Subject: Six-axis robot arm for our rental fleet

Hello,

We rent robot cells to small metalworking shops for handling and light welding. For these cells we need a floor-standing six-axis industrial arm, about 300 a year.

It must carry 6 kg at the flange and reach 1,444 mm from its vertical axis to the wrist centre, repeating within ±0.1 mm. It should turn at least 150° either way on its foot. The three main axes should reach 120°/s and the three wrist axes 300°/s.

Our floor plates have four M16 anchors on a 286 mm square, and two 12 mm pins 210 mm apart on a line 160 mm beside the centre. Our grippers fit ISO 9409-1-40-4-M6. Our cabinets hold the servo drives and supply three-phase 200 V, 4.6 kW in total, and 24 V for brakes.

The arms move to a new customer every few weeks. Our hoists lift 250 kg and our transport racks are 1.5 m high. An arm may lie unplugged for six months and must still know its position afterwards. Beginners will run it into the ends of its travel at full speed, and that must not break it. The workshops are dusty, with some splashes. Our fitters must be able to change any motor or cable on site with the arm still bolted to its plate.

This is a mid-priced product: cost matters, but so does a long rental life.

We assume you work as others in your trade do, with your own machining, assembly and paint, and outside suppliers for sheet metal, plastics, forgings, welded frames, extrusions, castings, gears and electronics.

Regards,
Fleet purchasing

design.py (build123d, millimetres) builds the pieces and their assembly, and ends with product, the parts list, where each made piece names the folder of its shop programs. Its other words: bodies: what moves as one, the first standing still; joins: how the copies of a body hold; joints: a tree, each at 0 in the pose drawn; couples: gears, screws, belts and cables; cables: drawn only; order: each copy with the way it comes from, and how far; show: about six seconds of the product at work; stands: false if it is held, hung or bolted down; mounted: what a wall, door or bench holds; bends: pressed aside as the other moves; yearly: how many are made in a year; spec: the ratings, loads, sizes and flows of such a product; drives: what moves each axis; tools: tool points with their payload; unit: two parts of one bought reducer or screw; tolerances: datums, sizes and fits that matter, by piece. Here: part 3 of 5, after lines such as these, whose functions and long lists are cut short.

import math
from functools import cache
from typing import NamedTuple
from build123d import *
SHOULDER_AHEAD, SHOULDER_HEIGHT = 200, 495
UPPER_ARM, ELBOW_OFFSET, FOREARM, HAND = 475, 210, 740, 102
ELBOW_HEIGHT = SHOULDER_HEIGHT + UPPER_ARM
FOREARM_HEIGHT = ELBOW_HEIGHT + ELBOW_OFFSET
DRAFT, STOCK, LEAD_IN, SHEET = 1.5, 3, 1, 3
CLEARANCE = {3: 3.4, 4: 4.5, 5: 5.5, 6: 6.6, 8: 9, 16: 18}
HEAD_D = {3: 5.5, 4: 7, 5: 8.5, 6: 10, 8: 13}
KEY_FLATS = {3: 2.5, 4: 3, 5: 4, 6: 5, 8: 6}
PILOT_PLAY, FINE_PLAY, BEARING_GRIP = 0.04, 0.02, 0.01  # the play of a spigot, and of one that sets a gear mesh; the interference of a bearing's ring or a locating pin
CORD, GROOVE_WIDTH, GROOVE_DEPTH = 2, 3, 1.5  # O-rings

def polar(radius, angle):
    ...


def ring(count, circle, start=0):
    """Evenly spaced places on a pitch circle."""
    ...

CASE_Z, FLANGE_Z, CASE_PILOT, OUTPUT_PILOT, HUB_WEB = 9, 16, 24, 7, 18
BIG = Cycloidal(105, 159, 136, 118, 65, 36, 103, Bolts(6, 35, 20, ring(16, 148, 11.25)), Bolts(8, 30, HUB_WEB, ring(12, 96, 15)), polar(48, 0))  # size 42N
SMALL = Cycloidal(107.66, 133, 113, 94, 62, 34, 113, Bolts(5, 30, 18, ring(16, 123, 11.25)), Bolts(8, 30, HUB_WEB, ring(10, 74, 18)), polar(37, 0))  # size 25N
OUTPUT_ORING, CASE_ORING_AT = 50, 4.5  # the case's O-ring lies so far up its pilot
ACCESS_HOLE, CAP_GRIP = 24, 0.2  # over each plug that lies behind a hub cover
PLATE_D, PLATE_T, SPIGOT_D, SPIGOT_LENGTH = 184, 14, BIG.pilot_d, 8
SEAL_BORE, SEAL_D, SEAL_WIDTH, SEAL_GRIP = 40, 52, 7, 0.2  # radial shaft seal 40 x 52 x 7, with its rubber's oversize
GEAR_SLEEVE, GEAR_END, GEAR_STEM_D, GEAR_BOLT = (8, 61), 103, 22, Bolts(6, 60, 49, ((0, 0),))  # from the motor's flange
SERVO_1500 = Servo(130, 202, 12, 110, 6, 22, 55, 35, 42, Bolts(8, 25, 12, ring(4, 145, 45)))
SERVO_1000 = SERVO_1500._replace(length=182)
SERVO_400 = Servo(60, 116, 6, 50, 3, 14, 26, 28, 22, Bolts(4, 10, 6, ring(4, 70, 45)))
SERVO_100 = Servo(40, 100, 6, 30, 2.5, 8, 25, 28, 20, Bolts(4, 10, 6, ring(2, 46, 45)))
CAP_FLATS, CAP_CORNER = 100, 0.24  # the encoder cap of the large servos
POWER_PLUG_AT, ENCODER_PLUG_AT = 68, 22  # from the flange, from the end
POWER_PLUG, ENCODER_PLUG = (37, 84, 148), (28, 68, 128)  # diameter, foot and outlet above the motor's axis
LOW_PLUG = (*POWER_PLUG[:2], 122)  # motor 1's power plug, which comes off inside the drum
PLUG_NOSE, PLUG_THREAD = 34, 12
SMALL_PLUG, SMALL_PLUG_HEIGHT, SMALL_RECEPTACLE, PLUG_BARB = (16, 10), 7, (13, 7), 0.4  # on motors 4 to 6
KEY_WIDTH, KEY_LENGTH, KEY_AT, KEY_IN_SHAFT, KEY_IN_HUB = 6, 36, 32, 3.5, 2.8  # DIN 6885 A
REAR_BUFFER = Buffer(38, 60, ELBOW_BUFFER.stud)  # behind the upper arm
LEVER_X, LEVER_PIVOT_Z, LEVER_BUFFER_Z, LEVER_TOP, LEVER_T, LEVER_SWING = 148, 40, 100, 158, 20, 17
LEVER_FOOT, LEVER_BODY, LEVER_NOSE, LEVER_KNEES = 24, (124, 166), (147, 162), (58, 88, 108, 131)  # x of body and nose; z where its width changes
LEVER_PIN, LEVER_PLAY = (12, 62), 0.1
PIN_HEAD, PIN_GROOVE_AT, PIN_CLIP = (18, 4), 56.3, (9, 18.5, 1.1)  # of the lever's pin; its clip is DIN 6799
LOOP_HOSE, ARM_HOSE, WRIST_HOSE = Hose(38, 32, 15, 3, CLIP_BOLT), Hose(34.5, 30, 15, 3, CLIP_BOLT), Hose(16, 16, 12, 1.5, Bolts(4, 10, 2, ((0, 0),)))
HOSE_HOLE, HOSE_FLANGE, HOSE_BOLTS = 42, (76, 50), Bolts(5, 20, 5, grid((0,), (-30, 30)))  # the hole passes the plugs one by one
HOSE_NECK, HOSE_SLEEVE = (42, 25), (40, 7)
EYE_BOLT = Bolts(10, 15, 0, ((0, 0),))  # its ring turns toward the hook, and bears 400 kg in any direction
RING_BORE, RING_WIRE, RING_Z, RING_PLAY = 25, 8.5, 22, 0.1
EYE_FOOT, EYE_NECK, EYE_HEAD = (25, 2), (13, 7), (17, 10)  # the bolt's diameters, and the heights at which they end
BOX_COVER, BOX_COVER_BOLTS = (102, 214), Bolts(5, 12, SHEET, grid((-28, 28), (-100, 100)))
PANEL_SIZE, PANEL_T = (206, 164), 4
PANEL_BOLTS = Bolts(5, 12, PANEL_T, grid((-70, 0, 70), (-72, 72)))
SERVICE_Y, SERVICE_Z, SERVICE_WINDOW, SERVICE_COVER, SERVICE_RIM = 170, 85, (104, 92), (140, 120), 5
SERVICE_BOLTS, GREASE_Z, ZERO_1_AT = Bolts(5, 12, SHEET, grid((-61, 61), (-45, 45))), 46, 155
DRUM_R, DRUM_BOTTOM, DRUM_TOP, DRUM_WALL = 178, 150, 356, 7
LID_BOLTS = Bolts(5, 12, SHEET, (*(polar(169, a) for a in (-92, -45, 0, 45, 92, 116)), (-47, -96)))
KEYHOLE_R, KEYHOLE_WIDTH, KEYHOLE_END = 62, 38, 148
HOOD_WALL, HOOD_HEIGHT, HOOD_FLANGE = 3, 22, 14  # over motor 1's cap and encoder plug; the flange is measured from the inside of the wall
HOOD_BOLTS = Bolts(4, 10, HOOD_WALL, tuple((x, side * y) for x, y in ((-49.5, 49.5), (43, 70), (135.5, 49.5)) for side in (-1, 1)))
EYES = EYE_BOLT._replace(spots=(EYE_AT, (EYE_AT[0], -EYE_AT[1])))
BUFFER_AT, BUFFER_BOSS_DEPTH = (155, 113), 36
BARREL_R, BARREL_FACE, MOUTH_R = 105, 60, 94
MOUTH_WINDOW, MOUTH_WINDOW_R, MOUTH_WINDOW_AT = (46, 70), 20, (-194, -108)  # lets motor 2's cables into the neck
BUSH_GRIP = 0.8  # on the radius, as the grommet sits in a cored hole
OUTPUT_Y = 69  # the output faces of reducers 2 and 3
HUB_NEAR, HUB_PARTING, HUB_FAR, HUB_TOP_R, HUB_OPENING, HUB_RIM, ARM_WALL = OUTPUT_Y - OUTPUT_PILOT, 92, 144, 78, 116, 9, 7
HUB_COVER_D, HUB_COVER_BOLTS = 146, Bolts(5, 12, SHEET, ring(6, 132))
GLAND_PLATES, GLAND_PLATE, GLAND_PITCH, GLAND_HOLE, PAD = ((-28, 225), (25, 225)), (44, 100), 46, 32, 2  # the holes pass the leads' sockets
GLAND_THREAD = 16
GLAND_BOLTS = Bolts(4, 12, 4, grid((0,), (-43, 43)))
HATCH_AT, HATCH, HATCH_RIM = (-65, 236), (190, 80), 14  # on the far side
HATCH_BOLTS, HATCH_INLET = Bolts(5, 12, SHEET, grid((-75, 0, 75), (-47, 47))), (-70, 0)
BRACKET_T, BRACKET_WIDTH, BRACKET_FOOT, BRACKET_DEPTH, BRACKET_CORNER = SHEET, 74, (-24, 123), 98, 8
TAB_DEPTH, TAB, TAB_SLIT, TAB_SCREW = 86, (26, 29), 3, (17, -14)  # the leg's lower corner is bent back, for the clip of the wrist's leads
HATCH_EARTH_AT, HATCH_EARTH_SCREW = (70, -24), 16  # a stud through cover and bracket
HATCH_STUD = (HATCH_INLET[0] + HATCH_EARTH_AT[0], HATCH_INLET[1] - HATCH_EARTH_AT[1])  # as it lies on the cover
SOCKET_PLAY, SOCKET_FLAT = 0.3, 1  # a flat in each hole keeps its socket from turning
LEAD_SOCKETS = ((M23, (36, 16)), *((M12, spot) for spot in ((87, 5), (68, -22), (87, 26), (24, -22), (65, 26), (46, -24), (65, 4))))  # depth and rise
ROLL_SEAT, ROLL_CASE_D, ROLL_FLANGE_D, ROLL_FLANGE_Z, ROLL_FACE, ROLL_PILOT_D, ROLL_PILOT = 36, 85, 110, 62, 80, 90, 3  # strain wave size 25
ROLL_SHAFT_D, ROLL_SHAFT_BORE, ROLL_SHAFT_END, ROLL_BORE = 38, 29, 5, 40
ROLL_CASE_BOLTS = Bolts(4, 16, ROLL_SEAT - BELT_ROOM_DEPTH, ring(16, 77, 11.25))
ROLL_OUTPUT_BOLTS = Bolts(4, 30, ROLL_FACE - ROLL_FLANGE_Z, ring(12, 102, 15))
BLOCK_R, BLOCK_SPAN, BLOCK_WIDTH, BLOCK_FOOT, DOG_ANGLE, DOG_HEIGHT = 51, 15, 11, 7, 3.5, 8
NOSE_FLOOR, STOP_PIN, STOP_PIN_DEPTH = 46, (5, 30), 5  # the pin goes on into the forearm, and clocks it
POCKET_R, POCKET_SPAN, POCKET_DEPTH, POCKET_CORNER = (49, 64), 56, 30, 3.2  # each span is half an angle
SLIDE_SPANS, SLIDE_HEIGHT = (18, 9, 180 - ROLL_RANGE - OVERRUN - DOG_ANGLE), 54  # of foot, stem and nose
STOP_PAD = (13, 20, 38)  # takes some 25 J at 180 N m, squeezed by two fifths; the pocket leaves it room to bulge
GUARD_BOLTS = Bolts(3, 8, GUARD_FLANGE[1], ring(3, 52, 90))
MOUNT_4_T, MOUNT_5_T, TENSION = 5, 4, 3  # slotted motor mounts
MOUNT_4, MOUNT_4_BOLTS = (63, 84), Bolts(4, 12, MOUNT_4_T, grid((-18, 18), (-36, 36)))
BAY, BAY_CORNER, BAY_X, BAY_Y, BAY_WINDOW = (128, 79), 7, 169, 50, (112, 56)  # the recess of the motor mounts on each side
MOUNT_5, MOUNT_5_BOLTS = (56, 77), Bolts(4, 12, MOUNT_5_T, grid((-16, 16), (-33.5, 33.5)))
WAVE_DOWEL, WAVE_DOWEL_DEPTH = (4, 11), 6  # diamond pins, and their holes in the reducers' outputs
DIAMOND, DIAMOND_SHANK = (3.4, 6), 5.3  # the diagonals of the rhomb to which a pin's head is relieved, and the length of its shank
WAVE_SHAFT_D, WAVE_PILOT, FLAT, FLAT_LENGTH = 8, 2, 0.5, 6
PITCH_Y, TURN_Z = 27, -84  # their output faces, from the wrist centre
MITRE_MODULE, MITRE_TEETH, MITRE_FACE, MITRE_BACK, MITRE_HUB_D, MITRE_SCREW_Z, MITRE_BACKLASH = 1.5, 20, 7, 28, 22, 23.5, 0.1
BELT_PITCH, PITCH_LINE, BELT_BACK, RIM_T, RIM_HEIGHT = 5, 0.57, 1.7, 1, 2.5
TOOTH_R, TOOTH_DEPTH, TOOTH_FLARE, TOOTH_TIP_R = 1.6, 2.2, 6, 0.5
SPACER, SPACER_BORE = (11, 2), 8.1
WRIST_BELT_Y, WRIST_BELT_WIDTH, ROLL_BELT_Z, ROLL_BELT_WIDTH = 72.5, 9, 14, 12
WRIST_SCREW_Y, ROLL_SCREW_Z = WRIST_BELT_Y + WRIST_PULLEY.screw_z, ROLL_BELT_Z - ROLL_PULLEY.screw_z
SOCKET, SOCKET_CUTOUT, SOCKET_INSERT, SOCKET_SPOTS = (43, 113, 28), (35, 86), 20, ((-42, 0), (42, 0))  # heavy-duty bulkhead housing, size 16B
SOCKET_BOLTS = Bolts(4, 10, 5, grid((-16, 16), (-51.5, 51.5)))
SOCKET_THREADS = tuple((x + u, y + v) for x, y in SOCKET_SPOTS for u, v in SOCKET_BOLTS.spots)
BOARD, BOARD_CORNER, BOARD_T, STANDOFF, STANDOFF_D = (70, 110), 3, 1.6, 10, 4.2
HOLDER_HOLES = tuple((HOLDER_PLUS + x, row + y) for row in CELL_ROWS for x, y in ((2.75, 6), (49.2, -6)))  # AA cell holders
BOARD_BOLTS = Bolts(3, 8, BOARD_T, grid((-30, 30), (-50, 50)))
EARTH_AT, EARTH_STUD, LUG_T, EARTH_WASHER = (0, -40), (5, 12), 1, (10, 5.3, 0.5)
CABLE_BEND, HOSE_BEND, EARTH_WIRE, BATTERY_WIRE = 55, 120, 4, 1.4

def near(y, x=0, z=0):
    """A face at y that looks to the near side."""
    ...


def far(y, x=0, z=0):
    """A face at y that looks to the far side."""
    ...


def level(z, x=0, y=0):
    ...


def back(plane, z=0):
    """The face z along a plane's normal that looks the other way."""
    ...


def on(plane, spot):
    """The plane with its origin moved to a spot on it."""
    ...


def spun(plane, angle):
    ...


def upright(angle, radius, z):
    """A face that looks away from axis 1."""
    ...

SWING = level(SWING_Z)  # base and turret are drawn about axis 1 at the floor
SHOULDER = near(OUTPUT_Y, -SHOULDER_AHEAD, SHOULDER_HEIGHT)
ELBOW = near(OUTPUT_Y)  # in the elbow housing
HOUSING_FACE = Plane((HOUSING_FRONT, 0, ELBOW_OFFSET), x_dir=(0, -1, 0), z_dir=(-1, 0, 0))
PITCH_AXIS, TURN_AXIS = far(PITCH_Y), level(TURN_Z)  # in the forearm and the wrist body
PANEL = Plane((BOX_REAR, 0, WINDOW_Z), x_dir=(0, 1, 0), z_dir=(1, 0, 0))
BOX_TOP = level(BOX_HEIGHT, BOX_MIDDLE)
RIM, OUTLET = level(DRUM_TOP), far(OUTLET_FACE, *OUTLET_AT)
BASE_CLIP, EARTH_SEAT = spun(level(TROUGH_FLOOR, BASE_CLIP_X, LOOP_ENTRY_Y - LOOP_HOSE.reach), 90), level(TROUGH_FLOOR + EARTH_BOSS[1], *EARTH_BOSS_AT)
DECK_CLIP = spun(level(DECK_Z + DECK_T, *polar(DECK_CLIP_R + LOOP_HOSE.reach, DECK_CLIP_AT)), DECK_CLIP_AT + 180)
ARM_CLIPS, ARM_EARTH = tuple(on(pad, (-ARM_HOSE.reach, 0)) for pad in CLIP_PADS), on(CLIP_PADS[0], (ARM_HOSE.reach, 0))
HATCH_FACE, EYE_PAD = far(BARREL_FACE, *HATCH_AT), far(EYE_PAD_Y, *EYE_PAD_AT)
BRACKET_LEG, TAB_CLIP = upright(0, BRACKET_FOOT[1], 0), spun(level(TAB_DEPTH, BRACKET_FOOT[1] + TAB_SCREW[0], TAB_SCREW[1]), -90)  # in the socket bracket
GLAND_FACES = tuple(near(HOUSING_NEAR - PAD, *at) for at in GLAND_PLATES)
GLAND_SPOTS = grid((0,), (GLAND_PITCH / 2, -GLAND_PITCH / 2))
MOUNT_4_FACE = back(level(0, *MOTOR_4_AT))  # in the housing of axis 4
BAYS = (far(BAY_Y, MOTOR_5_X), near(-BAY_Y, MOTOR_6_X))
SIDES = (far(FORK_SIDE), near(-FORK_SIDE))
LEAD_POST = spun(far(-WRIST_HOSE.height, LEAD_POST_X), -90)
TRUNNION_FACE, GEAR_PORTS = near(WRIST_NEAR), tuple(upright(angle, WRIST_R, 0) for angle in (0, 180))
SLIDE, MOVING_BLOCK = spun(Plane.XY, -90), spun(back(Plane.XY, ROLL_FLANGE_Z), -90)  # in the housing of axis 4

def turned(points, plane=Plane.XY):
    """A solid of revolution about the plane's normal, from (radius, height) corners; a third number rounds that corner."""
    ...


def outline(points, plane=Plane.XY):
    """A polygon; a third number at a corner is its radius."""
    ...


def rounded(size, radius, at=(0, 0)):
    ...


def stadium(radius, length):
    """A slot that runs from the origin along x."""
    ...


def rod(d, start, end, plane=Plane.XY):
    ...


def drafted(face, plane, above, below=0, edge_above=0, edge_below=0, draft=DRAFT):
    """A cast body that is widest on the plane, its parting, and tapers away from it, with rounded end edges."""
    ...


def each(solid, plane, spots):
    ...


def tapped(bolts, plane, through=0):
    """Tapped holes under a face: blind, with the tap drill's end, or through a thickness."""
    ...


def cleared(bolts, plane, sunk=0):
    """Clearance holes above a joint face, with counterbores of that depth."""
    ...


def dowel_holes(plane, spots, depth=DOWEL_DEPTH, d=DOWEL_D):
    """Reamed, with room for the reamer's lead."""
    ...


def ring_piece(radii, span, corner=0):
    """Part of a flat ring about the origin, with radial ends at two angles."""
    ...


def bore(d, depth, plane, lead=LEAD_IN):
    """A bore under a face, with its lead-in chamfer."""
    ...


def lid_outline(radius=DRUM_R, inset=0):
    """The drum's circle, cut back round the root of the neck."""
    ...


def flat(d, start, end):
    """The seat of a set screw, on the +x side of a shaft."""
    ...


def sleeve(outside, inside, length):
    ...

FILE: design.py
def make_motor_hood():
    """Closes the lid's keyhole over motor 1. z = 0 lies on the lid."""
    length = KEYHOLE_END - KEYHOLE_R
    with BuildPart() as hood:
        add(drafted(stadium(KEYHOLE_R + HOOD_FLANGE, length), Plane.XY, HOOD_WALL))
        add(drafted(stadium(KEYHOLE_R + HOOD_WALL, length), Plane.XY, HOOD_HEIGHT, edge_above=2 + HOOD_WALL))
        add(drafted(stadium(KEYHOLE_R, length), Plane.XY, HOOD_HEIGHT - HOOD_WALL, edge_above=2), mode=Mode.SUBTRACT)
        add(cleared(HOOD_BOLTS, Plane.XY), mode=Mode.SUBTRACT)
    return hood.part


# ================================================================ laser-cut pieces
def sheet(face, thickness, *holes):
    """A flat piece; holes are (diameter, places)."""
    with BuildPart() as piece:
        with BuildSketch():
            add(face)
            for d, spots in holes:
                with Locations(*spots):
                    Circle(d / 2, mode=Mode.SUBTRACT)
        extrude(amount=thickness)
    return piece.part


def holes_for(bolts):
    return CLEARANCE[bolts.d] + 0.3, bolts.spots

def make_turret_lid():
    with BuildSketch() as lid:
        add(lid_outline(DRUM_R - 0.5))
        add(stadium(KEYHOLE_WIDTH / 2, KEYHOLE_END - KEYHOLE_WIDTH / 2), mode=Mode.SUBTRACT)
        Circle(KEYHOLE_R, mode=Mode.SUBTRACT)
        with Locations(BUFFER_AT):
            Circle(REAR_BUFFER.d / 2 + 1.5, mode=Mode.SUBTRACT)
    return sheet(lid.face(), SHEET, holes_for(LID_BOLTS), (HOOD_BOLTS.d, HOOD_BOLTS.spots))


def make_box_cover():
    return sheet(rounded(BOX_COVER, 10), SHEET, holes_for(BOX_COVER_BOLTS), (STANDOFF_D, BOARD_BOLTS.spots))


def make_connector_panel():
    with BuildSketch() as panel:
        add(rounded(PANEL_SIZE, 8))
        with Locations(*SOCKET_SPOTS):
            RectangleRounded(*SOCKET_CUTOUT, 2, mode=Mode.SUBTRACT)
    return sheet(panel.face(), PANEL_T, holes_for(PANEL_BOLTS), (SOCKET_BOLTS.d, SOCKET_THREADS), (EARTH_STUD[0], [EARTH_AT]))


def make_hub_cover():
    return sheet(Face(Wire.make_circle(HUB_COVER_D / 2)), SHEET, holes_for(HUB_COVER_BOLTS), (ACCESS_HOLE, [(0, 0)]))


def make_service_cover():
    return sheet(rounded(SERVICE_COVER, 8), SHEET, holes_for(SERVICE_BOLTS))


def make_hatch_cover():
    flange = HOSE_BOLTS._replace(spots=[(HATCH_INLET[0] + x, HATCH_INLET[1] + y) for x, y in HOSE_BOLTS.spots])
    return sheet(rounded([side + 2 * HATCH_RIM - 2 for side in HATCH], 20), SHEET, holes_for(HATCH_BOLTS), holes_for(flange), (HOSE_HOLE, [HATCH_INLET]),
                 (EARTH_STUD[0], [HATCH_STUD]))


def socket_outline(size, play=0):
    """A socket's thread with its flat, which lies toward +y."""
    with BuildSketch() as sketch:
        Circle((size.thread + play) / 2)
        split(bisect_by=Plane.XZ.offset(SOCKET_FLAT - (size.thread + play) / 2), keep=Keep.TOP)
    return sketch.face()


def bracket_foot_holes():
    return (HOSE_HOLE, [(0, 0)]), holes_for(HOSE_BOLTS), (CLEARANCE[EARTH_STUD[0]] + 0.3, [HATCH_EARTH_AT])


def make_socket_bracket():
    """Its foot lies on z = 0, round the harness's inlet; its leg stands up along z, and y points up."""
    (start, end), t, edge = BRACKET_FOOT, BRACKET_T, -BRACKET_WIDTH / 2
    root, slit, tip = TAB_DEPTH - 2 * t - TAB_SLIT, edge + TAB[1], end + TAB[0]
    section = outline(((start, 0), (end + t, 0, 2 * t), (end + t, BRACKET_DEPTH), (end, BRACKET_DEPTH), (end, t, t), (start, t)), Plane.XZ)
    tab = outline(((end, root), (end + t, root), (end + t, TAB_DEPTH - t, t), (tip, TAB_DEPTH - t), (tip, TAB_DEPTH), (end, TAB_DEPTH, 2 * t)))
    with BuildPart() as bracket:
        extrude(section, BRACKET_WIDTH / 2, both=True)
        fillet(bracket.edges().filter_by(Axis.Z).group_by(Axis.X)[0] + bracket.edges().filter_by(Axis.X).group_by(Axis.Z)[-1], BRACKET_CORNER)
        extrude(BRACKET_LEG * outline(((root, -edge), (root, -slit - TAB_SLIT), (BRACKET_DEPTH, -slit - TAB_SLIT), (BRACKET_DEPTH, -edge))), t, mode=Mode.SUBTRACT)
        extrude(near(slit) * tab, TAB[1])
        add([hole for d, spots in bracket_foot_holes() for hole in each(rod(d, 0, t), Plane.XY, spots)], mode=Mode.SUBTRACT)
        add(tapped(WRIST_HOSE.bolt, TAB_CLIP, through=t), mode=Mode.SUBTRACT)
        for size, (depth, rise) in LEAD_SOCKETS:
            extrude(on(BRACKET_LEG, (depth, -rise)) * socket_outline(size, SOCKET_PLAY), t, mode=Mode.SUBTRACT)
    return bracket.part


def make_stop_lever():
    """The origin lies on its pivot, and y points up: a foot, a wide body between the buffers, and a nose in the track of the turret's lug."""
    foot, (inner, outer), (near_nose, far_nose) = LEVER_FOOT / 2, *([x - LEVER_X for x in pair] for pair in (LEVER_BODY, LEVER_NOSE))
    ankle, hip, chest, neck, top = (z - LEVER_PIVOT_Z for z in (*LEVER_KNEES, LEVER_TOP))
    with BuildPart() as lever:
        extrude(outline(((-foot, -foot, 2), (foot, -foot, 2), (foot, ankle, 20), (outer, hip, 20), (outer, neck, 20), (far_nose, top, 2), (near_nose, top, 2),
                         (near_nose, neck, 10), (inner, chest, 10), (inner, hip, 10), (-foot, ankle, 20))), LEVER_T)
        add(rod(LEVER_PIN[0] + LEVER_PLAY, -foot, foot, upright(0, 0, LEVER_T / 2)), mode=Mode.SUBTRACT)
    return lever.part


def make_gland_plate():
    with BuildSketch() as plate:
        SlotOverall(GLAND_PLATE[1], GLAND_PLATE[0], rotation=90)
    return sheet(plate.face(), GLAND_BOLTS.grip, holes_for(GLAND_BOLTS), (GLAND_THREAD, GLAND_SPOTS))


def motor_mount(size, bolts, servo):
    """Carries a small servo; its slots tension the belt."""
    with BuildSketch() as mount:
        add(rounded(size, 6))
        with Locations(*bolts.spots):
            SlotCenterToCenter(TENSION, CLEARANCE[bolts.d], mode=Mode.SUBTRACT)
    return sheet(mount.face(), bolts.grip, (servo.pilot_d + 0.4, [(0, 0)]), (servo.bolts.d, servo.bolts.spots))


def make_motor_4_mount():
    return motor_mount(MOUNT_4, MOUNT_4_BOLTS, SERVO_400)


def make_wrist_motor_mount():
    return motor_mount(MOUNT_5, MOUNT_5_BOLTS, SERVO_100)


def make_battery_board():
    return sheet(rounded(BOARD, BOARD_CORNER), BOARD_T, (3.2, BOARD_BOLTS.spots), (2.6, HOLDER_HOLES))


# ================================================================ bought units, their insides
def octagon(flats, corner):
    h, c = flats / 2, flats / 2 - corner
    return outline(((h, c), (c, h), (-c, h), (-h, c), (-h, -c), (-c, -h), (c, -h), (h, -c)))


def servo_section(servo):
    """The frame, relieved at its corners for the screws and their key."""
    with BuildSketch() as section:
        add(octagon(servo.frame, servo.frame * 0.15))
        with Locations(*ring(4, 2 * math.hypot(*servo.bolts.spots[0]) + 4, 45)):
            Circle(HEAD_D[servo.bolts.d] / 2 + 2.6, mode=Mode.SUBTRACT)
    return section.face()


def plug_places(servo):
    """Where the power lead and the encoder lead leave a servo, along its axis."""
    return (POWER_PLUG_AT, servo.length - ENCODER_PLUG_AT) if servo.frame > 100 else (servo.length * 0.38, servo.length - servo.cap / 2 - 5)


def latch_outline(play=0):
    """The inside of a small plug, or its receptacle, along its length; z = 0 is the motor's frame. A barb at each end holds the plug."""
    half, height = SMALL_RECEPTACLE[0] / 2 + play, SMALL_PLUG_HEIGHT - 2 + play
    side = ((half, -1), (half, 2), (half + PLUG_BARB, 2), (half - PLUG_BARB, height))
    return outline((*side, *((-x, z) for x, z in reversed(side))), Plane.XZ)


def small_plug():
    """z = 0 is the motor's frame."""
    with BuildPart() as plug:
        extrude(rounded(SMALL_PLUG, 2), SMALL_PLUG_HEIGHT)
        extrude(latch_outline(0.05), SMALL_RECEPTACLE[1] / 2 + 0.05, both=True, mode=Mode.SUBTRACT)
    return plug.part


def receptacle(servo, plug, z, flats):
    """A threaded round receptacle on a large servo, a flat one on the others; both on the +y side."""
    up = Plane((0, 0, z), x_dir=(1, 0, 0), z_dir=(0, 1, 0))
    if servo.frame < 100:
        with BuildPart() as nose:
            extrude(latch_outline(), SMALL_RECEPTACLE[1] / 2, both=True)
        return up.offset(flats / 2).location * nose.part
    d, foot, _ = plug
    return drafted(rounded((d + 4, d + 4), 4), up.offset(flats / 2 - 1), foot - flats / 2 + 1, draft=0) + rod(d - 6, foot, foot + PLUG_THREAD, up)


def servo_stator(servo):
    """Flange, frame and winding. z = 0 is the flange's face; the shaft points to -z."""
    end, gap = servo.length - servo.cap - servo.brake, servo.frame * 0.56
    with BuildPart() as stator:
        extrude(octagon(servo.frame, servo.frame * 0.07), servo.flange)
        extrude(servo_section(servo), end)
        add([rod(servo.pilot_d - FINE_PLAY, -servo.pilot, 0), receptacle(servo, POWER_PLUG, plug_places(servo)[0], servo.frame)])
        add([rod(servo.shaft_d + 2.06, -servo.pilot, end), rod(gap + 1, 1.6 * servo.flange, end - servo.flange), *cleared(servo.bolts, Plane.XY)], mode=Mode.SUBTRACT)
    return stator.part


def servo_rotor(servo):
    """Shaft, magnet drum, brake disc and code disc."""
    end, gap = servo.length - servo.cap - servo.brake, servo.frame * 0.56
    with BuildPart() as rotor:
        add([rod(servo.shaft_d, -servo.shaft, 0), rod(servo.shaft_d + 2, 1 - servo.pilot, servo.length - servo.cap + 6)])
        add([rod(gap, 1.6 * servo.flange + 0.1, end - servo.flange - 0.1), rod(gap, end + 5, end + 9),
             rod(gap * 0.7, servo.length - servo.cap + 6, servo.length - servo.cap + 8)])
        if servo.frame > 100:
            add([key(), *tapped(GEAR_BOLT, back(Plane.XY, -servo.shaft))], mode=Mode.SUBTRACT)
        else:
            add(flat(servo.shaft_d, -servo.shaft, -servo.pilot - 1), mode=Mode.SUBTRACT)
    return rotor.part


def servo_brake(servo):
    start = servo.length - servo.cap - servo.brake
    with BuildPart() as brake:
        extrude(level(start) * servo_section(servo), servo.brake)
        add([rod(servo.frame * 0.56 + 2, start + 4.7, start + 9.3), rod(servo.shaft_d + 3, start, start + servo.brake)], mode=Mode.SUBTRACT)
    return brake.part


def servo_encoder(servo):
    start, flats = servo.length - servo.cap, CAP_FLATS if servo.frame > 100 else servo.frame
    with BuildPart() as cap:
        extrude(level(start) * octagon(flats, flats * CAP_CORNER), servo.cap)
        chamfer(cap.faces().sort_by(Axis.Z)[-1].edges(), flats / 40)
        extrude(level(start) * servo_section(servo), servo.cap, mode=Mode.INTERSECT)
        add(receptacle(servo, ENCODER_PLUG, plug_places(servo)[1], flats))
        add(rod(servo.frame * 0.5, start, start + 12), mode=Mode.SUBTRACT)
    return cap.part


def key():
    """Drawn in its place on a large servo's shaft."""
    with BuildPart() as piece:
        with BuildSketch(Plane((SERVO_1500.shaft_d / 2 - KEY_IN_SHAFT, 0, -KEY_AT), x_dir=(0, 0, 1), z_dir=(1, 0, 0))):
            SlotOverall(KEY_LENGTH, KEY_WIDTH)
        extrude(amount=KEY_WIDTH)
    return piece.part


def angled_plug(size):
    """A round right-angle plug with coupling nut. z = 0 is the receptacle's foot; the cable leaves along +x."""
    d, foot, outlet = size
    r, height = d / 2, outlet - foot
    with BuildPart() as plug:
        add(turned(((0, 0), (r, 0), (r, 16), (r - 2.5, 17), (r - 2.5, 21), (r - 0.5, 22), (r - 0.5, 32), (r - 2.5, 33), (r - 2.5, height + r - 2, r - 5),
                    (0, height + r - 2))))
        add(turned(((0, 0), (r - 5, 0), (r - 5, r + 2), (r - 3.5, r + 3), (r - 3.5, PLUG_NOSE - 5), (r - 7, PLUG_NOSE), (0, PLUG_NOSE)),
                   Plane.YZ.shift_origin((0, 0, height))))
        add(rod(d - 6, 0, PLUG_THREAD + 1), mode=Mode.SUBTRACT)
    return plug.part


def cycloidal_case(drive):
    """Pin ring, outer races of the main bearings, the bolting flange, and the groove for the pilot's O-ring."""
    race, pilot, rim, gland = drive.output_d / 2 - 5.95, (drive.pilot_d - PILOT_PLAY) / 2, drive.flange_d / 2, drive.pilot_d / 2 - GROOVE_DEPTH
    low, high = (drive.seat_z + CASE_ORING_AT + side * GROOVE_WIDTH / 2 for side in (-1, 1))
    with BuildPart() as case:
        add(turned(((race + 6, CASE_Z), (pilot, CASE_Z), (pilot, FLANGE_Z), (rim, FLANGE_Z), (rim, drive.seat_z), (pilot, drive.seat_z),
                    (pilot, low), (gland, low), (gland, high), (pilot, high), (pilot, drive.length - 3), (pilot - 1, drive.length - 2),
                    (race + 6, drive.length - 2), (race + 6, drive.length - 16), (race, drive.length - 16), (race, 22), (race + 6, 22))))
        add(cleared(drive.case, back(Plane.XY, drive.seat_z)), mode=Mode.SUBTRACT)
    return case.part


def cycloidal_output(drive):
    """The carrier, with its cranks and cycloid discs undrawn inside it."""
    r = (drive.output_d - PILOT_PLAY) / 2
    with BuildPart() as output:
        add(turned(((0, 0), (r - 0.5, 0), (r, 0.5), (r, 21.95), (r - 6, 21.95), (r - 6, drive.length - 15.95), (r, drive.length - 15.95), (r, drive.length),
                    (0, drive.length))))
        add([rod(GEAR_STEM_D + 2, 0, drive.length), rod(SEAL_BORE + 4, drive.length - 12, drive.length)], mode=Mode.SUBTRACT)
        add(tapped(drive.output, back(Plane.XY)) + dowel_holes(back(Plane.XY), [drive.dowel]), mode=Mode.SUBTRACT)
    return output.part


def input_gear():
    """Sold with its reducer; keyed and screwed to the motor's shaft. z = 0 is the motor's flange."""
    (start, end), keyway = GEAR_SLEEVE, SERVO_1500.shaft_d / 2 + KEY_IN_HUB
    with BuildPart() as gear:
        add(turned(((0, -GEAR_END), (GEAR_STEM_D / 2, -GEAR_END), (GEAR_STEM_D / 2, -end), (SEAL_BORE / 2 - 2, -end), (SEAL_BORE / 2, 3 - end), (SEAL_BORE / 2, -start),
                    (0, -start))))
        add([rod(SERVO_1500.shaft_d, -SERVO_1500.shaft, 0), rod(CLEARANCE[GEAR_BOLT.d], -GEAR_END, 0)], mode=Mode.SUBTRACT)
        extrude(level(-SERVO_1500.shaft) * outline(((0, -KEY_WIDTH / 2), (keyway, -KEY_WIDTH / 2), (keyway, KEY_WIDTH / 2), (0, KEY_WIDTH / 2))), SERVO_1500.shaft,
                mode=Mode.SUBTRACT)
    return gear.part


def wave_case(wave):
    """Circular spline, outer race of the crossed roller bearing, and the input cap with its bearings."""
    r, top, race = (wave.case_d - PILOT_PLAY) / 2, wave.flange_z + wave.case.grip, wave.output_d / 2 + 0.03
    with BuildPart() as case:
        add(turned(((race, 3.5), (r - 0.5, 3.5), (r, 4), (r, wave.flange_z), (wave.flange_d / 2, wave.flange_z), (wave.flange_d / 2, top),
                    ((wave.cap_d - PILOT_PLAY) / 2, top),
                    ((wave.cap_d - PILOT_PLAY) / 2, wave.cap_z), (5.53, wave.cap_z), (5.53, top - 2), (race, top - 2), (race, 12), (race + 2, 12), (race + 2, 7),
                    (race, 7))))
        add(cleared(wave.case, level(wave.flange_z)), mode=Mode.SUBTRACT)
    return case.part


def wave_output(wave):
    """Output flange and flexspline cup."""
    r, end = (wave.output_d - PILOT_PLAY) / 2, wave.flange_z + wave.case.grip - 3
    with BuildPart() as output:
        add(turned(((0, 0), (r, 0), (r, 7.03), (r + 2, 7.03), (r + 2, 11.97), (r, 11.97), (r, end), (r - 1, end), (r - 1, 13), (0, 13))))
        add(tapped(wave.output, back(Plane.XY)) + each(rod(WAVE_DOWEL[0], 0, WAVE_DOWEL_DEPTH), Plane.XY, wave.dowels), mode=Mode.SUBTRACT)
    return output.part


def wave_generator(wave, screw_z):
    r, end = wave.output_d / 2 - 1.1, wave.flange_z + wave.case.grip - 2.05
    with BuildPart() as generator:
        add([rod(2 * r, end - 8, end), rod(SPACER[0], 13.05, wave.shoulder_z), rod(WAVE_SHAFT_D, wave.shoulder_z, wave.shaft_z)])
        add(flat(WAVE_SHAFT_D, screw_z - FLAT_LENGTH / 2, wave.shaft_z), mode=Mode.SUBTRACT)
    return generator.part


def roll_case():
    """Reducer 4: circular spline and inner race, drawn in its place in the housing."""
    r, shaft = (ROLL_CASE_D - PILOT_PLAY) / 2, ROLL_SHAFT_D / 2 + 0.03
    with BuildPart() as case:
        add(turned(((shaft, ROLL_SEAT), (r, ROLL_SEAT), (r, 65), (r + 3, 65), (r + 3, 72), (32, 72), (32, 46), (shaft, 46))))
        add(tapped(ROLL_CASE_BOLTS, back(Plane.XY, ROLL_SEAT)), mode=Mode.SUBTRACT)
    return case.part


def roll_output():
    """Reducer 4: outer race, and the flexspline with its flange."""
    r, pilot, top = ROLL_CASE_D / 2 + 0.03, (ROLL_PILOT_D - PILOT_PLAY) / 2, ROLL_FACE + ROLL_PILOT
    with BuildPart() as output:
        add(turned(((r, ROLL_FLANGE_Z), (ROLL_FLANGE_D / 2, ROLL_FLANGE_Z), (ROLL_FLANGE_D / 2, ROLL_FACE), (pilot, ROLL_FACE), (pilot, top), (ROLL_BORE / 2, top),
                    (ROLL_BORE / 2, 73),
                    (30.9, 73), (30.9, 47), (31.9, 47), (31.9, 72.05), (r + 3, 72.05), (r + 3, 64.95), (r, 64.95))))
        add(cleared(ROLL_OUTPUT_BOLTS, back(Plane.XY, ROLL_FACE)) + tapped(GUARD_BOLTS, level(top)), mode=Mode.SUBTRACT)
        add(rod(STOP_PIN[0], ROLL_FLANGE_Z - ROLL_FACE, 0, level(ROLL_FACE, 0, BLOCK_R)), mode=Mode.SUBTRACT)
    return output.part


def roll_generator():
    with BuildPart() as generator:
        add([rod(ROLL_SHAFT_D, ROLL_SHAFT_END, ROLL_FACE - 2), rod(61.6, 46.05, 58)])
        add([rod(ROLL_SHAFT_BORE, 0, ROLL_FACE), flat(ROLL_SHAFT_D, ROLL_SHAFT_END, ROLL_SCREW_Z + FLAT_LENGTH / 2)], mode=Mode.SUBTRACT)
    return generator.part


def mitre_gear():
    """A stock straight mitre gear with a set screw. The apex is the origin, the hub lies toward +z, and a tooth stands on +x."""
    m, pitch_r = MITRE_MODULE, MITRE_MODULE * MITRE_TEETH / 2
    cone, pressure = pitch_r * math.sqrt(2), math.radians(20)
    base_r, inner = cone * math.cos(pressure), 1 - MITRE_FACE / cone

    def flank(r):
        angle = math.acos(min(base_r / r, 1))
        half = (math.pi * m / 2 - MITRE_BACKLASH) / (2 * cone) + math.tan(pressure) - pressure - math.tan(angle) + angle
        return r * math.cos(half) - cone, r * math.sin(half)

    def section(size):
        side = [Vector(*flank(cone + m * depth)) * size for depth in (-0.8, -0.4, 0, 0.5, 1)]
        other, root = [Vector(p.X, -p.Y) for p in side], Vector(-1.7 * m * size, side[0].Y)
        with BuildSketch(Plane((pitch_r * size, 0, pitch_r * size), x_dir=(1, 0, -1), z_dir=(1, 0, 1))) as tooth:
            with BuildLine():
                Spline(*side)
                Spline(*other)
                Line(side[-1], other[-1])
                Polyline(side[0], root, (root.X, -root.Y), other[0])
            make_face()
        return tooth.sketch

    with BuildPart() as tooth:
        loft([section(1), section(inner)])
    root_r, root_z = (pitch_r + way * 1.25 * m / math.sqrt(2) for way in (-1, 1))
    with BuildPart() as gear:
        add(turned(((0, root_z * inner * 0.98), (root_r * inner * 0.98, root_z * inner * 0.98), (root_r * 1.02, root_z * 1.02), (12, 19), (MITRE_HUB_D / 2, 19),
                    (MITRE_HUB_D / 2, MITRE_BACK), (0, MITRE_BACK))))
        with PolarLocations(0, MITRE_TEETH):
            add(tooth.part)
        add([rod(WAVE_SHAFT_D, 0, MITRE_BACK), rod(4, 0, MITRE_HUB_D, Plane.YZ.shift_origin((0, 0, MITRE_SCREW_Z)))], mode=Mode.SUBTRACT)
    return gear.part


def pulley(size):
    """A stock HTD 5M pulley with two rims and a set screw. The origin is the middle of the teeth; the hub lies toward -z."""
    floor, half = size.radius - TOOTH_DEPTH + TOOTH_R, size.width / 2
    (x, y), (run, rise) = polar(TOOTH_R, 90 + TOOTH_FLARE), polar(TOOTH_DEPTH, TOOTH_FLARE)
    with BuildSketch() as gap:
        Circle(TOOTH_R)
        add(outline(((x, -y), (x + run, -y - rise), (x + run, y + rise), (x, y))))
    with BuildPart() as wheel:
        with BuildSketch() as teeth:
            Circle(size.radius)
            with PolarLocations(floor, size.teeth):
                add(gap.sketch, mode=Mode.SUBTRACT)
            fillet(teeth.vertices().group_by(SortBy.DISTANCE, tol_digits=3)[-1], TOOTH_TIP_R)
        extrude(amount=half, both=True)
        add([rod(2 * (size.radius + RIM_HEIGHT), side * half, side * (half + RIM_T)) for side in (-1, 1)])
        add(rod(size.hub_d, -half - RIM_T - size.hub, -half - RIM_T))
        add([rod(size.bore, -2 * size.width, size.width), rod(size.screw, 0, size.hub_d, upright(0, 0, size.screw_z))], mode=Mode.SUBTRACT)
    return wheel.part


def belt(first, second, distance, width):
    """A toothed belt round two pulleys, the first at the origin and the second on +x; its teeth lie in their grooves, undrawn."""
    angle = math.degrees(math.acos((first.radius - second.radius) / distance))
    with BuildPart() as band:
        with BuildSketch():
            for grow, mode in ((BELT_BACK, Mode.ADD), (0, Mode.SUBTRACT)):
                (ax, ay), (bx, by) = polar(first.radius + grow, angle), polar(second.radius + grow, angle)
                with BuildLine():
                    ThreePointArc((ax, ay), (-first.radius - grow, 0), (ax, -ay))
                    ThreePointArc((distance + bx, by), (distance + second.radius + grow, 0), (distance + bx, -by))
                    Line((ax, ay), (distance + bx, by))
                    Line((ax, -ay), (distance + bx, -by))
                make_face(mode=mode)
        extrude(amount=width / 2, both=True)
    return band.part


def bearing_rings(inside, outside, width):
    middle = round(inside + 0.32 * (outside - inside), 1)
    return sleeve(middle, inside, width), sleeve(outside, middle + 0.06, width)


def floating_rings(inside, outside, width):
    (inner, outer), track = bearing_rings(inside, outside, width), inside + 0.6 * (outside - inside)
    return inner + Pos(0, 0, width / 3) * sleeve(track, inside, width / 3), outer - rod(track + 0.06, width / 3 - 0.03, 2 * width / 3 + 0.03)


def shaft_seal(shaft_d, seat_d):
    """Its open side, at z = 0, faces the grease."""
    r, rim, wall = shaft_d / 2, (seat_d + SEAL_GRIP) / 2, (seat_d - shaft_d) / 8
    return turned(((rim, 0), (rim, SEAL_WIDTH), (r + 0.7 * wall, SEAL_WIDTH), (r - 0.2, 2.5), (r + wall, 1.5), (r + 1.7 * wall, SEAL_WIDTH - wall),
                   (rim - wall, SEAL_WIDTH - wall), (rim - wall, 0)))


def oring(inside):
    with BuildPart() as piece:
        Torus((inside + CORD) / 2, CORD / 2)
    return piece.part


def case_oring(drive):
    return Pos(0, 0, drive.seat_z + CASE_ORING_AT) * oring(drive.pilot_d - 2 * GROOVE_DEPTH)


def buffer(size, dimple=0):
    """A polyurethane buffer, bonded to a steel plate with a threaded stud."""
    r, stud, length = size.d / 2, size.stud.d / 2, size.stud.length
    crown = ((r / 3, size.height), (r / 3, size.height - dimple), (0, size.height - dimple)) if dimple else ((0, size.height),)
    return turned(((0, -length), (stud, -length), (stud, 0), (r, 0), (r, size.height, 3), *crown))


def stop_pad():
    """Drawn about axis 4, as it is bent into its pocket, from the slide's foot to the pocket's end."""
    middle, half = sum(POCKET_R) / 2, (POCKET_SPAN - SLIDE_SPANS[0]) / 2
    with BuildPart() as pad:
        extrude(ring_piece((middle - STOP_PAD[0] / 2, middle + STOP_PAD[0] / 2), (-half, half), POCKET_CORNER - 0.7), STOP_PAD[1])
    return pad.part


def eye_bolt():
    """The fixed part of a swivel eye bolt: it is tightened on its foot, and its head keeps the ring captive."""
    r, tip = EYE_BOLT.d / 2, -EYE_BOLT.length
    with BuildPart() as bolt:
        add(turned(((0, tip), (r - LEAD_IN, tip), (r, tip + LEAD_IN), (r, 0), (0, 0))))
        add([rod(EYE_FOOT[0], 0, EYE_FOOT[1]), rod(EYE_NECK[0], EYE_FOOT[1], EYE_NECK[1]), rod(EYE_HEAD[0], EYE_NECK[1], EYE_HEAD[1])])
    return bolt.part


def eye_ring():
    """The forged ring that turns on the bolt's neck. The sprung key by which it tightens the bolt is left out"""
    underside, shoulder = EYE_FOOT[1] + RING_PLAY, EYE_NECK[1] - RING_PLAY
    with BuildPart() as eye:
        with Locations(near(0, z=RING_Z)):
            Torus((RING_BORE + RING_WIRE) / 2, RING_WIRE / 2)
        add(rod(EYE_FOOT[0], 0, EYE_HEAD[1]))
        split(bisect_by=level(underside))
        add([rod(EYE_NECK[0] + RING_PLAY, 0, shoulder), rod(EYE_HEAD[0] + 4 * RING_PLAY, shoulder, RING_Z)], mode=Mode.SUBTRACT)
    return eye.part


def access_cap():
    r = ACCESS_HOLE / 2 + CAP_GRIP
    return turned(((0, 2), (r + 2.5, 2, 1), (r + 2.5, 0), (r, 0), (r, -5), (r - 1, -7), (r - 2.5, -7), (r - 2.5, 0), (0, 0)))


def conduit_flange():
    """Two like halves that close round the conduit's corrugations, drawn as one; their sleeve lines the hole."""
    with BuildPart() as flange:
        with BuildSketch():
            RectangleRounded(HOSE_FLANGE[1], HOSE_FLANGE[0], HOSE_FLANGE[1] / 2 - 2)
        extrude(amount=HOSE_BOLTS.grip)
        add([rod(HOSE_NECK[0], 0, HOSE_NECK[1]), rod(HOSE_SLEEVE[0], -HOSE_SLEEVE[1], 0)])
        add([bore(ARM_HOSE.d, HOSE_NECK[1] + HOSE_SLEEVE[1], level(HOSE_NECK[1]), 2), *cleared(HOSE_BOLTS, Plane.XY)], mode=Mode.SUBTRACT)
    return flange.part


def lead_socket(size):
    """Its collar lies behind the plate, whose front is z = 0."""
    d, length = size.body
    with BuildPart() as socket:
        add([rod(d, -BRACKET_T - 3, -BRACKET_T), rod(d - 3, -BRACKET_T - length, -BRACKET_T), rod(size.thread, -BRACKET_T, size.nose)])
        extrude(level(-BRACKET_T) * rounded((d, 4), 1, (0, size.thread / 2 - SOCKET_FLAT + 2)), BRACKET_T + size.nose, mode=Mode.SUBTRACT)
    return socket.part


def socket_nut(size):
    return hex_nut(size.thread, *size.nut)


def lead_plug(size):
    """z = 0 is the mouth of its coupling nut."""
    (d, length), bore_r = size.plug, size.thread / 2
    r, nut = d / 2, size.engaged + 5
    return turned(((bore_r, 0), (r, 0), (r, nut), (r - 1, nut + 1), (r - 1, length - 10), (r - 3, length), (0, length), (0, size.engaged), (bore_r, size.engaged)))


def window_grommet():
    """Drawn in its place in the turret, bent to the shoulder barrel."""
    def prism(grow):
        with BuildPart() as solid:
            extrude(level(SHOULDER_HEIGHT - BARREL_R - 5) * rounded([side + 2 * grow for side in MOUTH_WINDOW], MOUTH_WINDOW_R + grow, MOUTH_WINDOW_AT), 35)
        return solid.part

    with BuildPart() as liner:
        for grow, radius in ((BUSH_GRIP, BARREL_R), (4, MOUTH_R)):
            add(prism(grow) & rod(2 * radius, 0, 250, SHOULDER))
        add([prism(-3), rod(2 * MOUTH_R - 5, 0, 250, SHOULDER)], mode=Mode.SUBTRACT)
    return liner.part


def harness_clip(hose):
    """A rubber-lined P-clip. The origin is under its screw, and the hose runs along y."""
    half, middle = hose.width / 2, near(0, hose.reach, hose.height)
    with BuildPart() as clip:
        extrude(stadium(half, hose.reach - half), hose.bolt.grip)
        add(rod(2 * hose.height, -half - 1, half + 1, middle))
        add([rod(hose.d, -hose.width, hose.width, middle), *cleared(hose.bolt, Plane.XY)], mode=Mode.SUBTRACT)
    return clip.part


def cable_gland():
    with BuildPart() as gland:
        add(turned(((0, -8), (GLAND_THREAD / 2, -8), (GLAND_THREAD / 2, 0), (7.6, 0), (7.6, 5.5), (8, 5.5), (8, 19), (9.3, 19), (9.3, 20), (7.6, 25), (0, 25))))
        for z, height in ((0, 3.5), (5.5, 13.5)):
            with BuildSketch(level(z)):
                RegularPolygon(9.5, 6, major_radius=False)
            extrude(amount=height)
        add(rod(10, -8, 25), mode=Mode.SUBTRACT)
    return gland.part


def panel_socket():
    """A bulkhead housing with its insert and the pins for the hood's lever."""
    width, length, height = SOCKET
    with BuildPart() as socket:
        extrude(rounded((width, length), 4), SOCKET_BOLTS.grip)
        extrude(rounded((width, length - 20), 5), height)
        extrude(rounded([side - 1 for side in SOCKET_CUTOUT], 2), -SOCKET_INSERT)
        add(rod(6, -width / 2 - 5, width / 2 + 5, Plane.YZ.shift_origin((0, 0, height / 2))))
        extrude(level(height) * rounded((width - 9, length - 30), 2), -14, mode=Mode.SUBTRACT)
        add(cleared(SOCKET_BOLTS, Plane.XY), mode=Mode.SUBTRACT)
    return socket.part


def earth_lug():
    with BuildPart() as lug:
        add(sleeve(10, EARTH_STUD[0] + 0.3, LUG_T))
        extrude(rounded((5, 16), 1, (0, 11.5)), LUG_T)
        add(rod(5, 9, 19, far(0, z=2.6)))
    return lug.part


def hexagon(flats, plane=Plane.XY):
    with BuildSketch(plane) as sketch:
        RegularPolygon(flats / 2, 6, major_radius=False)
    return sketch.sketch


@cache
def cap_screw(d, length):
    """ISO 4762."""
    r, head = d / 2, HEAD_D[d] / 2
    with BuildPart() as screw:
        add(turned(((0, -length), (r - d / 10, -length), (r, d / 10 - length), (r, 0), (head, 0), (head, 0.9 * d), (head - d / 10, d), (0, d))))
        extrude(hexagon(KEY_FLATS[d], level(d)), -0.55 * d, mode=Mode.SUBTRACT)
    return screw.part


def screw_for(bolts):
    return cap_screw(bolts.d, bolts.length)


def button_screw(length=12):
    """ISO 7380 M5."""
    with BuildPart() as screw:
        add(turned(((0, -length), (2, -length), (2.5, 0.5 - length), (2.5, 0), (4.75, 0), (4.75, 0.4), (3.6, 2.2, 2.5), (1.9, 2.75), (0, 2.75))))
        extrude(hexagon(3, level(2.75)), -1.6, mode=Mode.SUBTRACT)
    return screw.part


def set_screw(d, length):
    """ISO 4026."""
    with BuildPart() as screw:
        add(turned(((0, -length), (d * 0.38, -length), (d / 2, d * 0.12 - length), (d / 2, 0), (0, 0))))
        extrude(hexagon(d / 2), -0.39 * length, mode=Mode.SUBTRACT)
    return screw.part


def hex_nut(d=5, flats=8, height=4.7):
    """ISO 4032 M5, unless other sizes are given."""
    with BuildPart() as nut:
        extrude(hexagon(flats), height)
        add(rod(d, 0, height), mode=Mode.SUBTRACT)
    return nut.part


def lever_pin():
    """A headed pin, with a groove for its clip."""
    (d, length), (head, height), floor = LEVER_PIN, PIN_HEAD, PIN_CLIP[0] / 2
    r, start, end = (d - PILOT_PLAY) / 2, -PIN_GROOVE_AT, -PIN_GROOVE_AT - PIN_CLIP[2] - 0.05
    return turned(((0, -length), (r - LEAD_IN, -length), (r, LEAD_IN - length), (r, end), (floor, end), (floor, start), (r, start), (r, 0), (head / 2, 0),
                   (head / 2, height), (0, height)))

def e_clip():
    """DIN 6799; it is open toward +x."""
    groove_d, outside, thick = PIN_CLIP
    with BuildPart() as clip:
        add(sleeve(outside, groove_d, thick))
        extrude(rounded((outside, 0.84 * groove_d), 0.5, (outside / 2, 0)), thick, mode=Mode.SUBTRACT)
    return clip.part


def dowel(d, length):
    r, end = d / 2, d / 10
    return turned(((0, 0), (r - end, 0), (r, end), (r, length - end), (r - end, length), (0, length)))


def diamond_pin():
    """Its shank, under z = 0, is pressed in. Its head slides into its hole and bears only along y, so it clocks what a pilot has centred."""
    (d, length), (x, y) = WAVE_DOWEL, (diagonal / 2 for diagonal in DIAMOND)
    r, head, end, top = (d + BEARING_GRIP) / 2, (d - FINE_PLAY) / 2, d / 10, length - DIAMOND_SHANK
    with BuildPart() as pin:
        add(turned(((0, 0), (head, 0), (head, top - end), (head - end, top), (0, top))))
        extrude(outline(((x, 0), (0, y), (-x, 0), (0, -y))), top, mode=Mode.INTERSECT)
        add(turned(((0, -DIAMOND_SHANK), (r - end, -DIAMOND_SHANK), (r, end - DIAMOND_SHANK), (r, 0), (0, 0))))
    return pin.part


# ================================================================ places in the product, in the pose as drawn
def within(location, plane):
    return Plane(location * plane.location)


def seats(bolts, plane):
    """Where the heads of a set of screws bear; the plane is the joint face and looks toward them."""
    return [on(plane.offset(bolts.grip), spot).location for spot in bolts.spots]


def radial(plane, z, radius):
    """The top of a set screw on the +x side of a shaft."""
    return plane.location * Pos(radius, 0, z) * Rot(0, 90, 0)


ARM_AT, HOUSING_AT = Pos(-SHOULDER_AHEAD, 0, SHOULDER_HEIGHT), Pos(-SHOULDER_AHEAD, 0, ELBOW_HEIGHT)
WRIST_AT = Pos(-SHOULDER_AHEAD - FOREARM, 0, FOREARM_HEIGHT)
DRIVES = ((SWING, BIG), (SHOULDER, BIG), (within(HOUSING_AT, ELBOW), SMALL))
PLATES = [plane.offset(drive.plate_z) for plane, drive in DRIVES]
HUB_FACES = [back(plane, OUTPUT_Y - HUB_FAR) for plane, _ in DRIVES[1:]]
NOSE, HATCH_COVER = within(HOUSING_AT, HOUSING_FACE), within(HOUSING_AT, HATCH_FACE)
PADS = [within(HOUSING_AT, face) for face in GLAND_FACES]
EYE_SEATS = (*(on(RIM, spot) for spot in EYES.spots), spun(within(HOUSING_AT, EYE_PAD), 90))
PITCH_DRIVE, TURN_DRIVE = within(WRIST_AT, PITCH_AXIS), within(WRIST_AT, TURN_AXIS)
TRUNNION, BEVEL = within(WRIST_AT, TRUNNION_FACE), within(WRIST_AT, near(0))
COVERS, MOUNTS = [within(WRIST_AT, side) for side in SIDES], [within(WRIST_AT, bay) for bay in BAYS]
MOUNT_4_SEAT = within(NOSE.location, MOUNT_4_FACE)
MOTORS = (spun(PLATES[0].offset(PLATE_T), -90), PLATES[1].offset(PLATE_T), PLATES[2].offset(PLATE_T), MOUNT_4_SEAT.offset(MOUNT_4_T), back(MOUNTS[0]),
          spun(back(MOUNTS[1]), 180))
SERVOS = (SERVO_1500, SERVO_1500, SERVO_1000, SERVO_400, SERVO_100, SERVO_100)
PLUG_TURNS = ((180, 90), (0, 0), (0, 0))  # of the power plug and the encoder plug on motors 1 to 3
PLUG_SIZES = ((LOW_PLUG, ENCODER_PLUG), (POWER_PLUG, ENCODER_PLUG), (POWER_PLUG, ENCODER_PLUG))
PLUGS = [[spun(within(motor.location, far(size[1], z=z)), turn) for size, z, turn in zip(sizes, plug_places(servo), turns)]
         for motor, servo, sizes, turns in zip(MOTORS, SERVOS, PLUG_SIZES, PLUG_TURNS)]
PANEL_FACE, BOARD_FACE = PANEL.offset(PANEL_T), back(BOX_TOP, SHEET - STANDOFF)
HOSE_ENDS, BRACKET = (OUTLET, on(HATCH_COVER.offset(SHEET), HATCH_INLET)), back(on(HATCH_COVER, HATCH_INLET))
EARTH, EARTH_SEATS, HATCH_EARTH = on(PANEL_FACE, EARTH_AT), (EARTH_SEAT, within(ARM_AT, ARM_EARTH)), on(HATCH_COVER.offset(SHEET), HATCH_STUD)
LUGS = (spun(back(EARTH, -PANEL_T), 180), *EARTH_SEATS, spun(on(BRACKET.offset(BRACKET_T), HATCH_EARTH_AT), 90))
SMALL_PLUGS = [within(motor.location, far(servo.frame / 2, z=z)) for motor, servo in zip(MOTORS[3:], SERVOS[3:]) for z in plug_places(servo)]
WRIST_PULLEYS = (PITCH_DRIVE.offset(WRIST_BELT_Y - PITCH_Y), BEVEL.offset(WRIST_BELT_Y), *(back(motor, BAY_Y - WRIST_BELT_Y) for motor in MOTORS[4:]))
ROLL_PULLEY_AT, MOTOR_4_PULLEY_AT = back(NOSE, ROLL_BELT_Z), back(MOUNT_4_SEAT, -ROLL_BELT_Z)
MITRES = (BEVEL, spun(back(within(WRIST_AT, Plane.XY)), 180 / MITRE_TEETH))
STOP_SLIDE = within(NOSE.location, SLIDE)
STOP_PADS = [spun(STOP_SLIDE.offset(POCKET_DEPTH - STOP_PAD[1] - 2), side * (POCKET_SPAN + SLIDE_SPANS[0]) / 2) for side in (-1, 1)]
CLIPS = (BASE_CLIP, DECK_CLIP, *(within(ARM_AT, clip) for clip in ARM_CLIPS))
LEAD_CLIPS = (within(BRACKET.location, TAB_CLIP), within(WRIST_AT, LEAD_POST))
LEAD_SEATS = [spun(back(on(within(BRACKET.location, BRACKET_LEG), (depth, -rise))), 180) for _, (depth, rise) in LEAD_SOCKETS]
LEAD_PLUGS = [seat.offset(size.nose - size.engaged) for seat, (size, _) in zip(LEAD_SEATS, LEAD_SOCKETS)]
GLANDS = [on(pad.offset(GLAND_BOLTS.grip), spot) for pad in PADS for spot in GLAND_SPOTS]


# ================================================================ harness
# Each way: straight for so far, through these corners, and straight for the last so far.
WAYS = {
    "box 0": (59, (257, 65, 38), (210, 64, 102), (204, 4, 131), 30), "box 1": (33, (249, -14, 83), (247, -21, 135), (217, 73, 137), 19),
    "battery": (14, (207, 137, 121), (190, 24, 104), (204, -30, 145), (255, 1, 150), 24),
    "panel earth": (4, (279, -2, 105), (257, -31, 112), 19),
    "base earth": (15, (211, 50, -14), (223, -22, 67), (221, -54, 107), 20),
    "trunk": (25, (53, 107, 202), (-20, 118, 219), 69),
    "turret 0 0": (14, (73, 126, 208), (44, 169, 283), (129, 97, 310), 29), "turret 0 1": (5, (102, 121, 183), (112, 102, 250), (117, 59, 270), 30),
    "turret 1 0": (39, (10, 87, 187), (-83, 62, 235), (-116, -27, 281), (-172, -94, 379), (-197, -116, 402), (-176, -157, 420), (-124, -191, 425), (-114, -180, 519), 52),
    "turret 1 1": (40, (18, 104, 177), (-88, 48, 223), (-143, -35, 289), (-181, -114, 372), (-197, -131, 406), (-197, -169, 422), (-139, -199, 420), (-106, -197, 517), 47),
    "hatch 2 0": (24, 11), "hatch 2 1": (32, 17), "hatch 3 0": (19, (-291, 29, 1208), 28), "hatch 3 1": (35, 11),
    "hatch 4 0": (5, (-341, -7, 1232), (-291, 17, 1188), 15), "hatch 4 1": (27, 11), "hatch 5 0": (27, (-288, 24, 1177), 8),
    "hatch 5 1": (6, (-332, -18, 1227), 25), "hatch earth": (6, (-362, -33, 1263), (-322, 24, 1178), 11),
    "lead 2 0": (41, (-154, 59, 1137), (-103, -39, 1129), (-121, -10, 1217), 24), "lead 2 1": (16, (-113, 51, 1225), (-150, -18, 1144), 16),
    "lead 3 0": (20, (-159, 1, 1147), (-209, 8, 1107), (-228, -34, 1131), 24), "lead 3 1": (23, (-168, 49, 1252), (-210, 0, 1247), (-244, -28, 1280), 18),
    "lead 4 0": (18, (-128, -22, 1195), 6), "lead 4 1": (21, (-148, -26, 1202), 18), "lead 5 0": (24, 28), "lead 5 1": (16, 30),
    "outside 2 0": (44, (-111, -123, 1193), 63), "outside 2 1": (25, (-113, -173, 1144), 28), "outside 3 0": (47, (-296, -115, 1115), 33),
    "outside 3 1": (35, (-284, -119, 1130), 25),
    "wrist 4 0": (18, (-727, -41, 1204), (-765, -24, 1227), 22), "wrist 4 1": (15, (-717, -47, 1211), (-754, -12, 1221), 19),
    "wrist 5 0": (24, (-727, 33, 1220), (-768, 33, 1205), 25), "wrist 5 1": (14, (-729, -3, 1238), (-775, -36, 1175), 27),
}


def bends(corners, radius=CABLE_BEND):
    """Stations (body, point, heading) along (body, point) corners, each rounded as widely as its legs allow. A corner on no body is a free bend."""
    points = [Vector(point) for _, point in corners]
    legs = [b - a for a, b in zip(points, points[1:])]
    needs = [0, *(math.tan(math.radians(a.get_angle(b)) / 2) + 0.01 for a, b in zip(legs, legs[1:])), 0]
    stations = []
    for k, leg in enumerate(legs):
        way, (before, after) = leg.normalized(), (body for body, _ in corners[k:k + 2])
        reach = [need * min(radius, leg.length / (needs[k] + needs[k + 1] or 1)) for need in needs[k:k + 2]]
        ends = [(before or after, points[k] + way * reach[0], way), (after or before, points[k + 1] - way * reach[1], way)]
        stations += [end for end in (ends if leg.length - sum(reach) > 12 else [ends[k == len(legs) - 1]]) if end[0]]
    return stations


def beside(stations, place):
    """The stations of a cable that lies at this place in the section of a bundle."""
    before = stations[0][2]
    side, along = before.cross(Vector(0, 0, 1)) if abs(before.Z) < 0.9 else Vector(1, 0, 0), []
    for body, point, way in stations:
        side, before = side - (way + before) * (side.dot(way) / (1 + before.dot(way))), way
        along.append((body, Plane(point, x_dir=side, z_dir=way).from_local_coords(place), way))
    return along


def onward(stations, reach, corners):
    """Goes straight on for so far, and then along corners."""
    body, point, way = stations[-1]
    return stations + bends([*run(body, point, point + way * reach), *corners])[1:]


def laid(stations, way, end):
    """Goes on along one of the WAYS, to the face at which it ends."""
    body, (first, *corners, last) = stations[-1][0], WAYS[way]
    return onward(stations, first, run(body, *corners) + lead(body, end, last, 0))


def reverse(stations):
    return [(body, point, -way) for body, point, way in reversed(stations)]


def leaving(body, face):
    """The first station of a cable that starts at a face."""
    return [(body, face.origin, face.z_dir)]


def entry(stations):
    """The face at which a run of stations begins."""
    _, point, way = stations[0]
    return Plane(point, z_dir=-way)


def cable(d, stations, finish="black rubber"):
    return {"d": d, "finish": finish, "through": [[body, [round(v, 1) for v in point], [round(v, 3) for v in way]] for body, point, way in stations]}


def lead(body, plane, *distances):
    """Corners along a plane's normal."""
    return [(body, plane.offset(distance).origin) for distance in distances]


def run(body, *points):
    return [(body, point) for point in points]
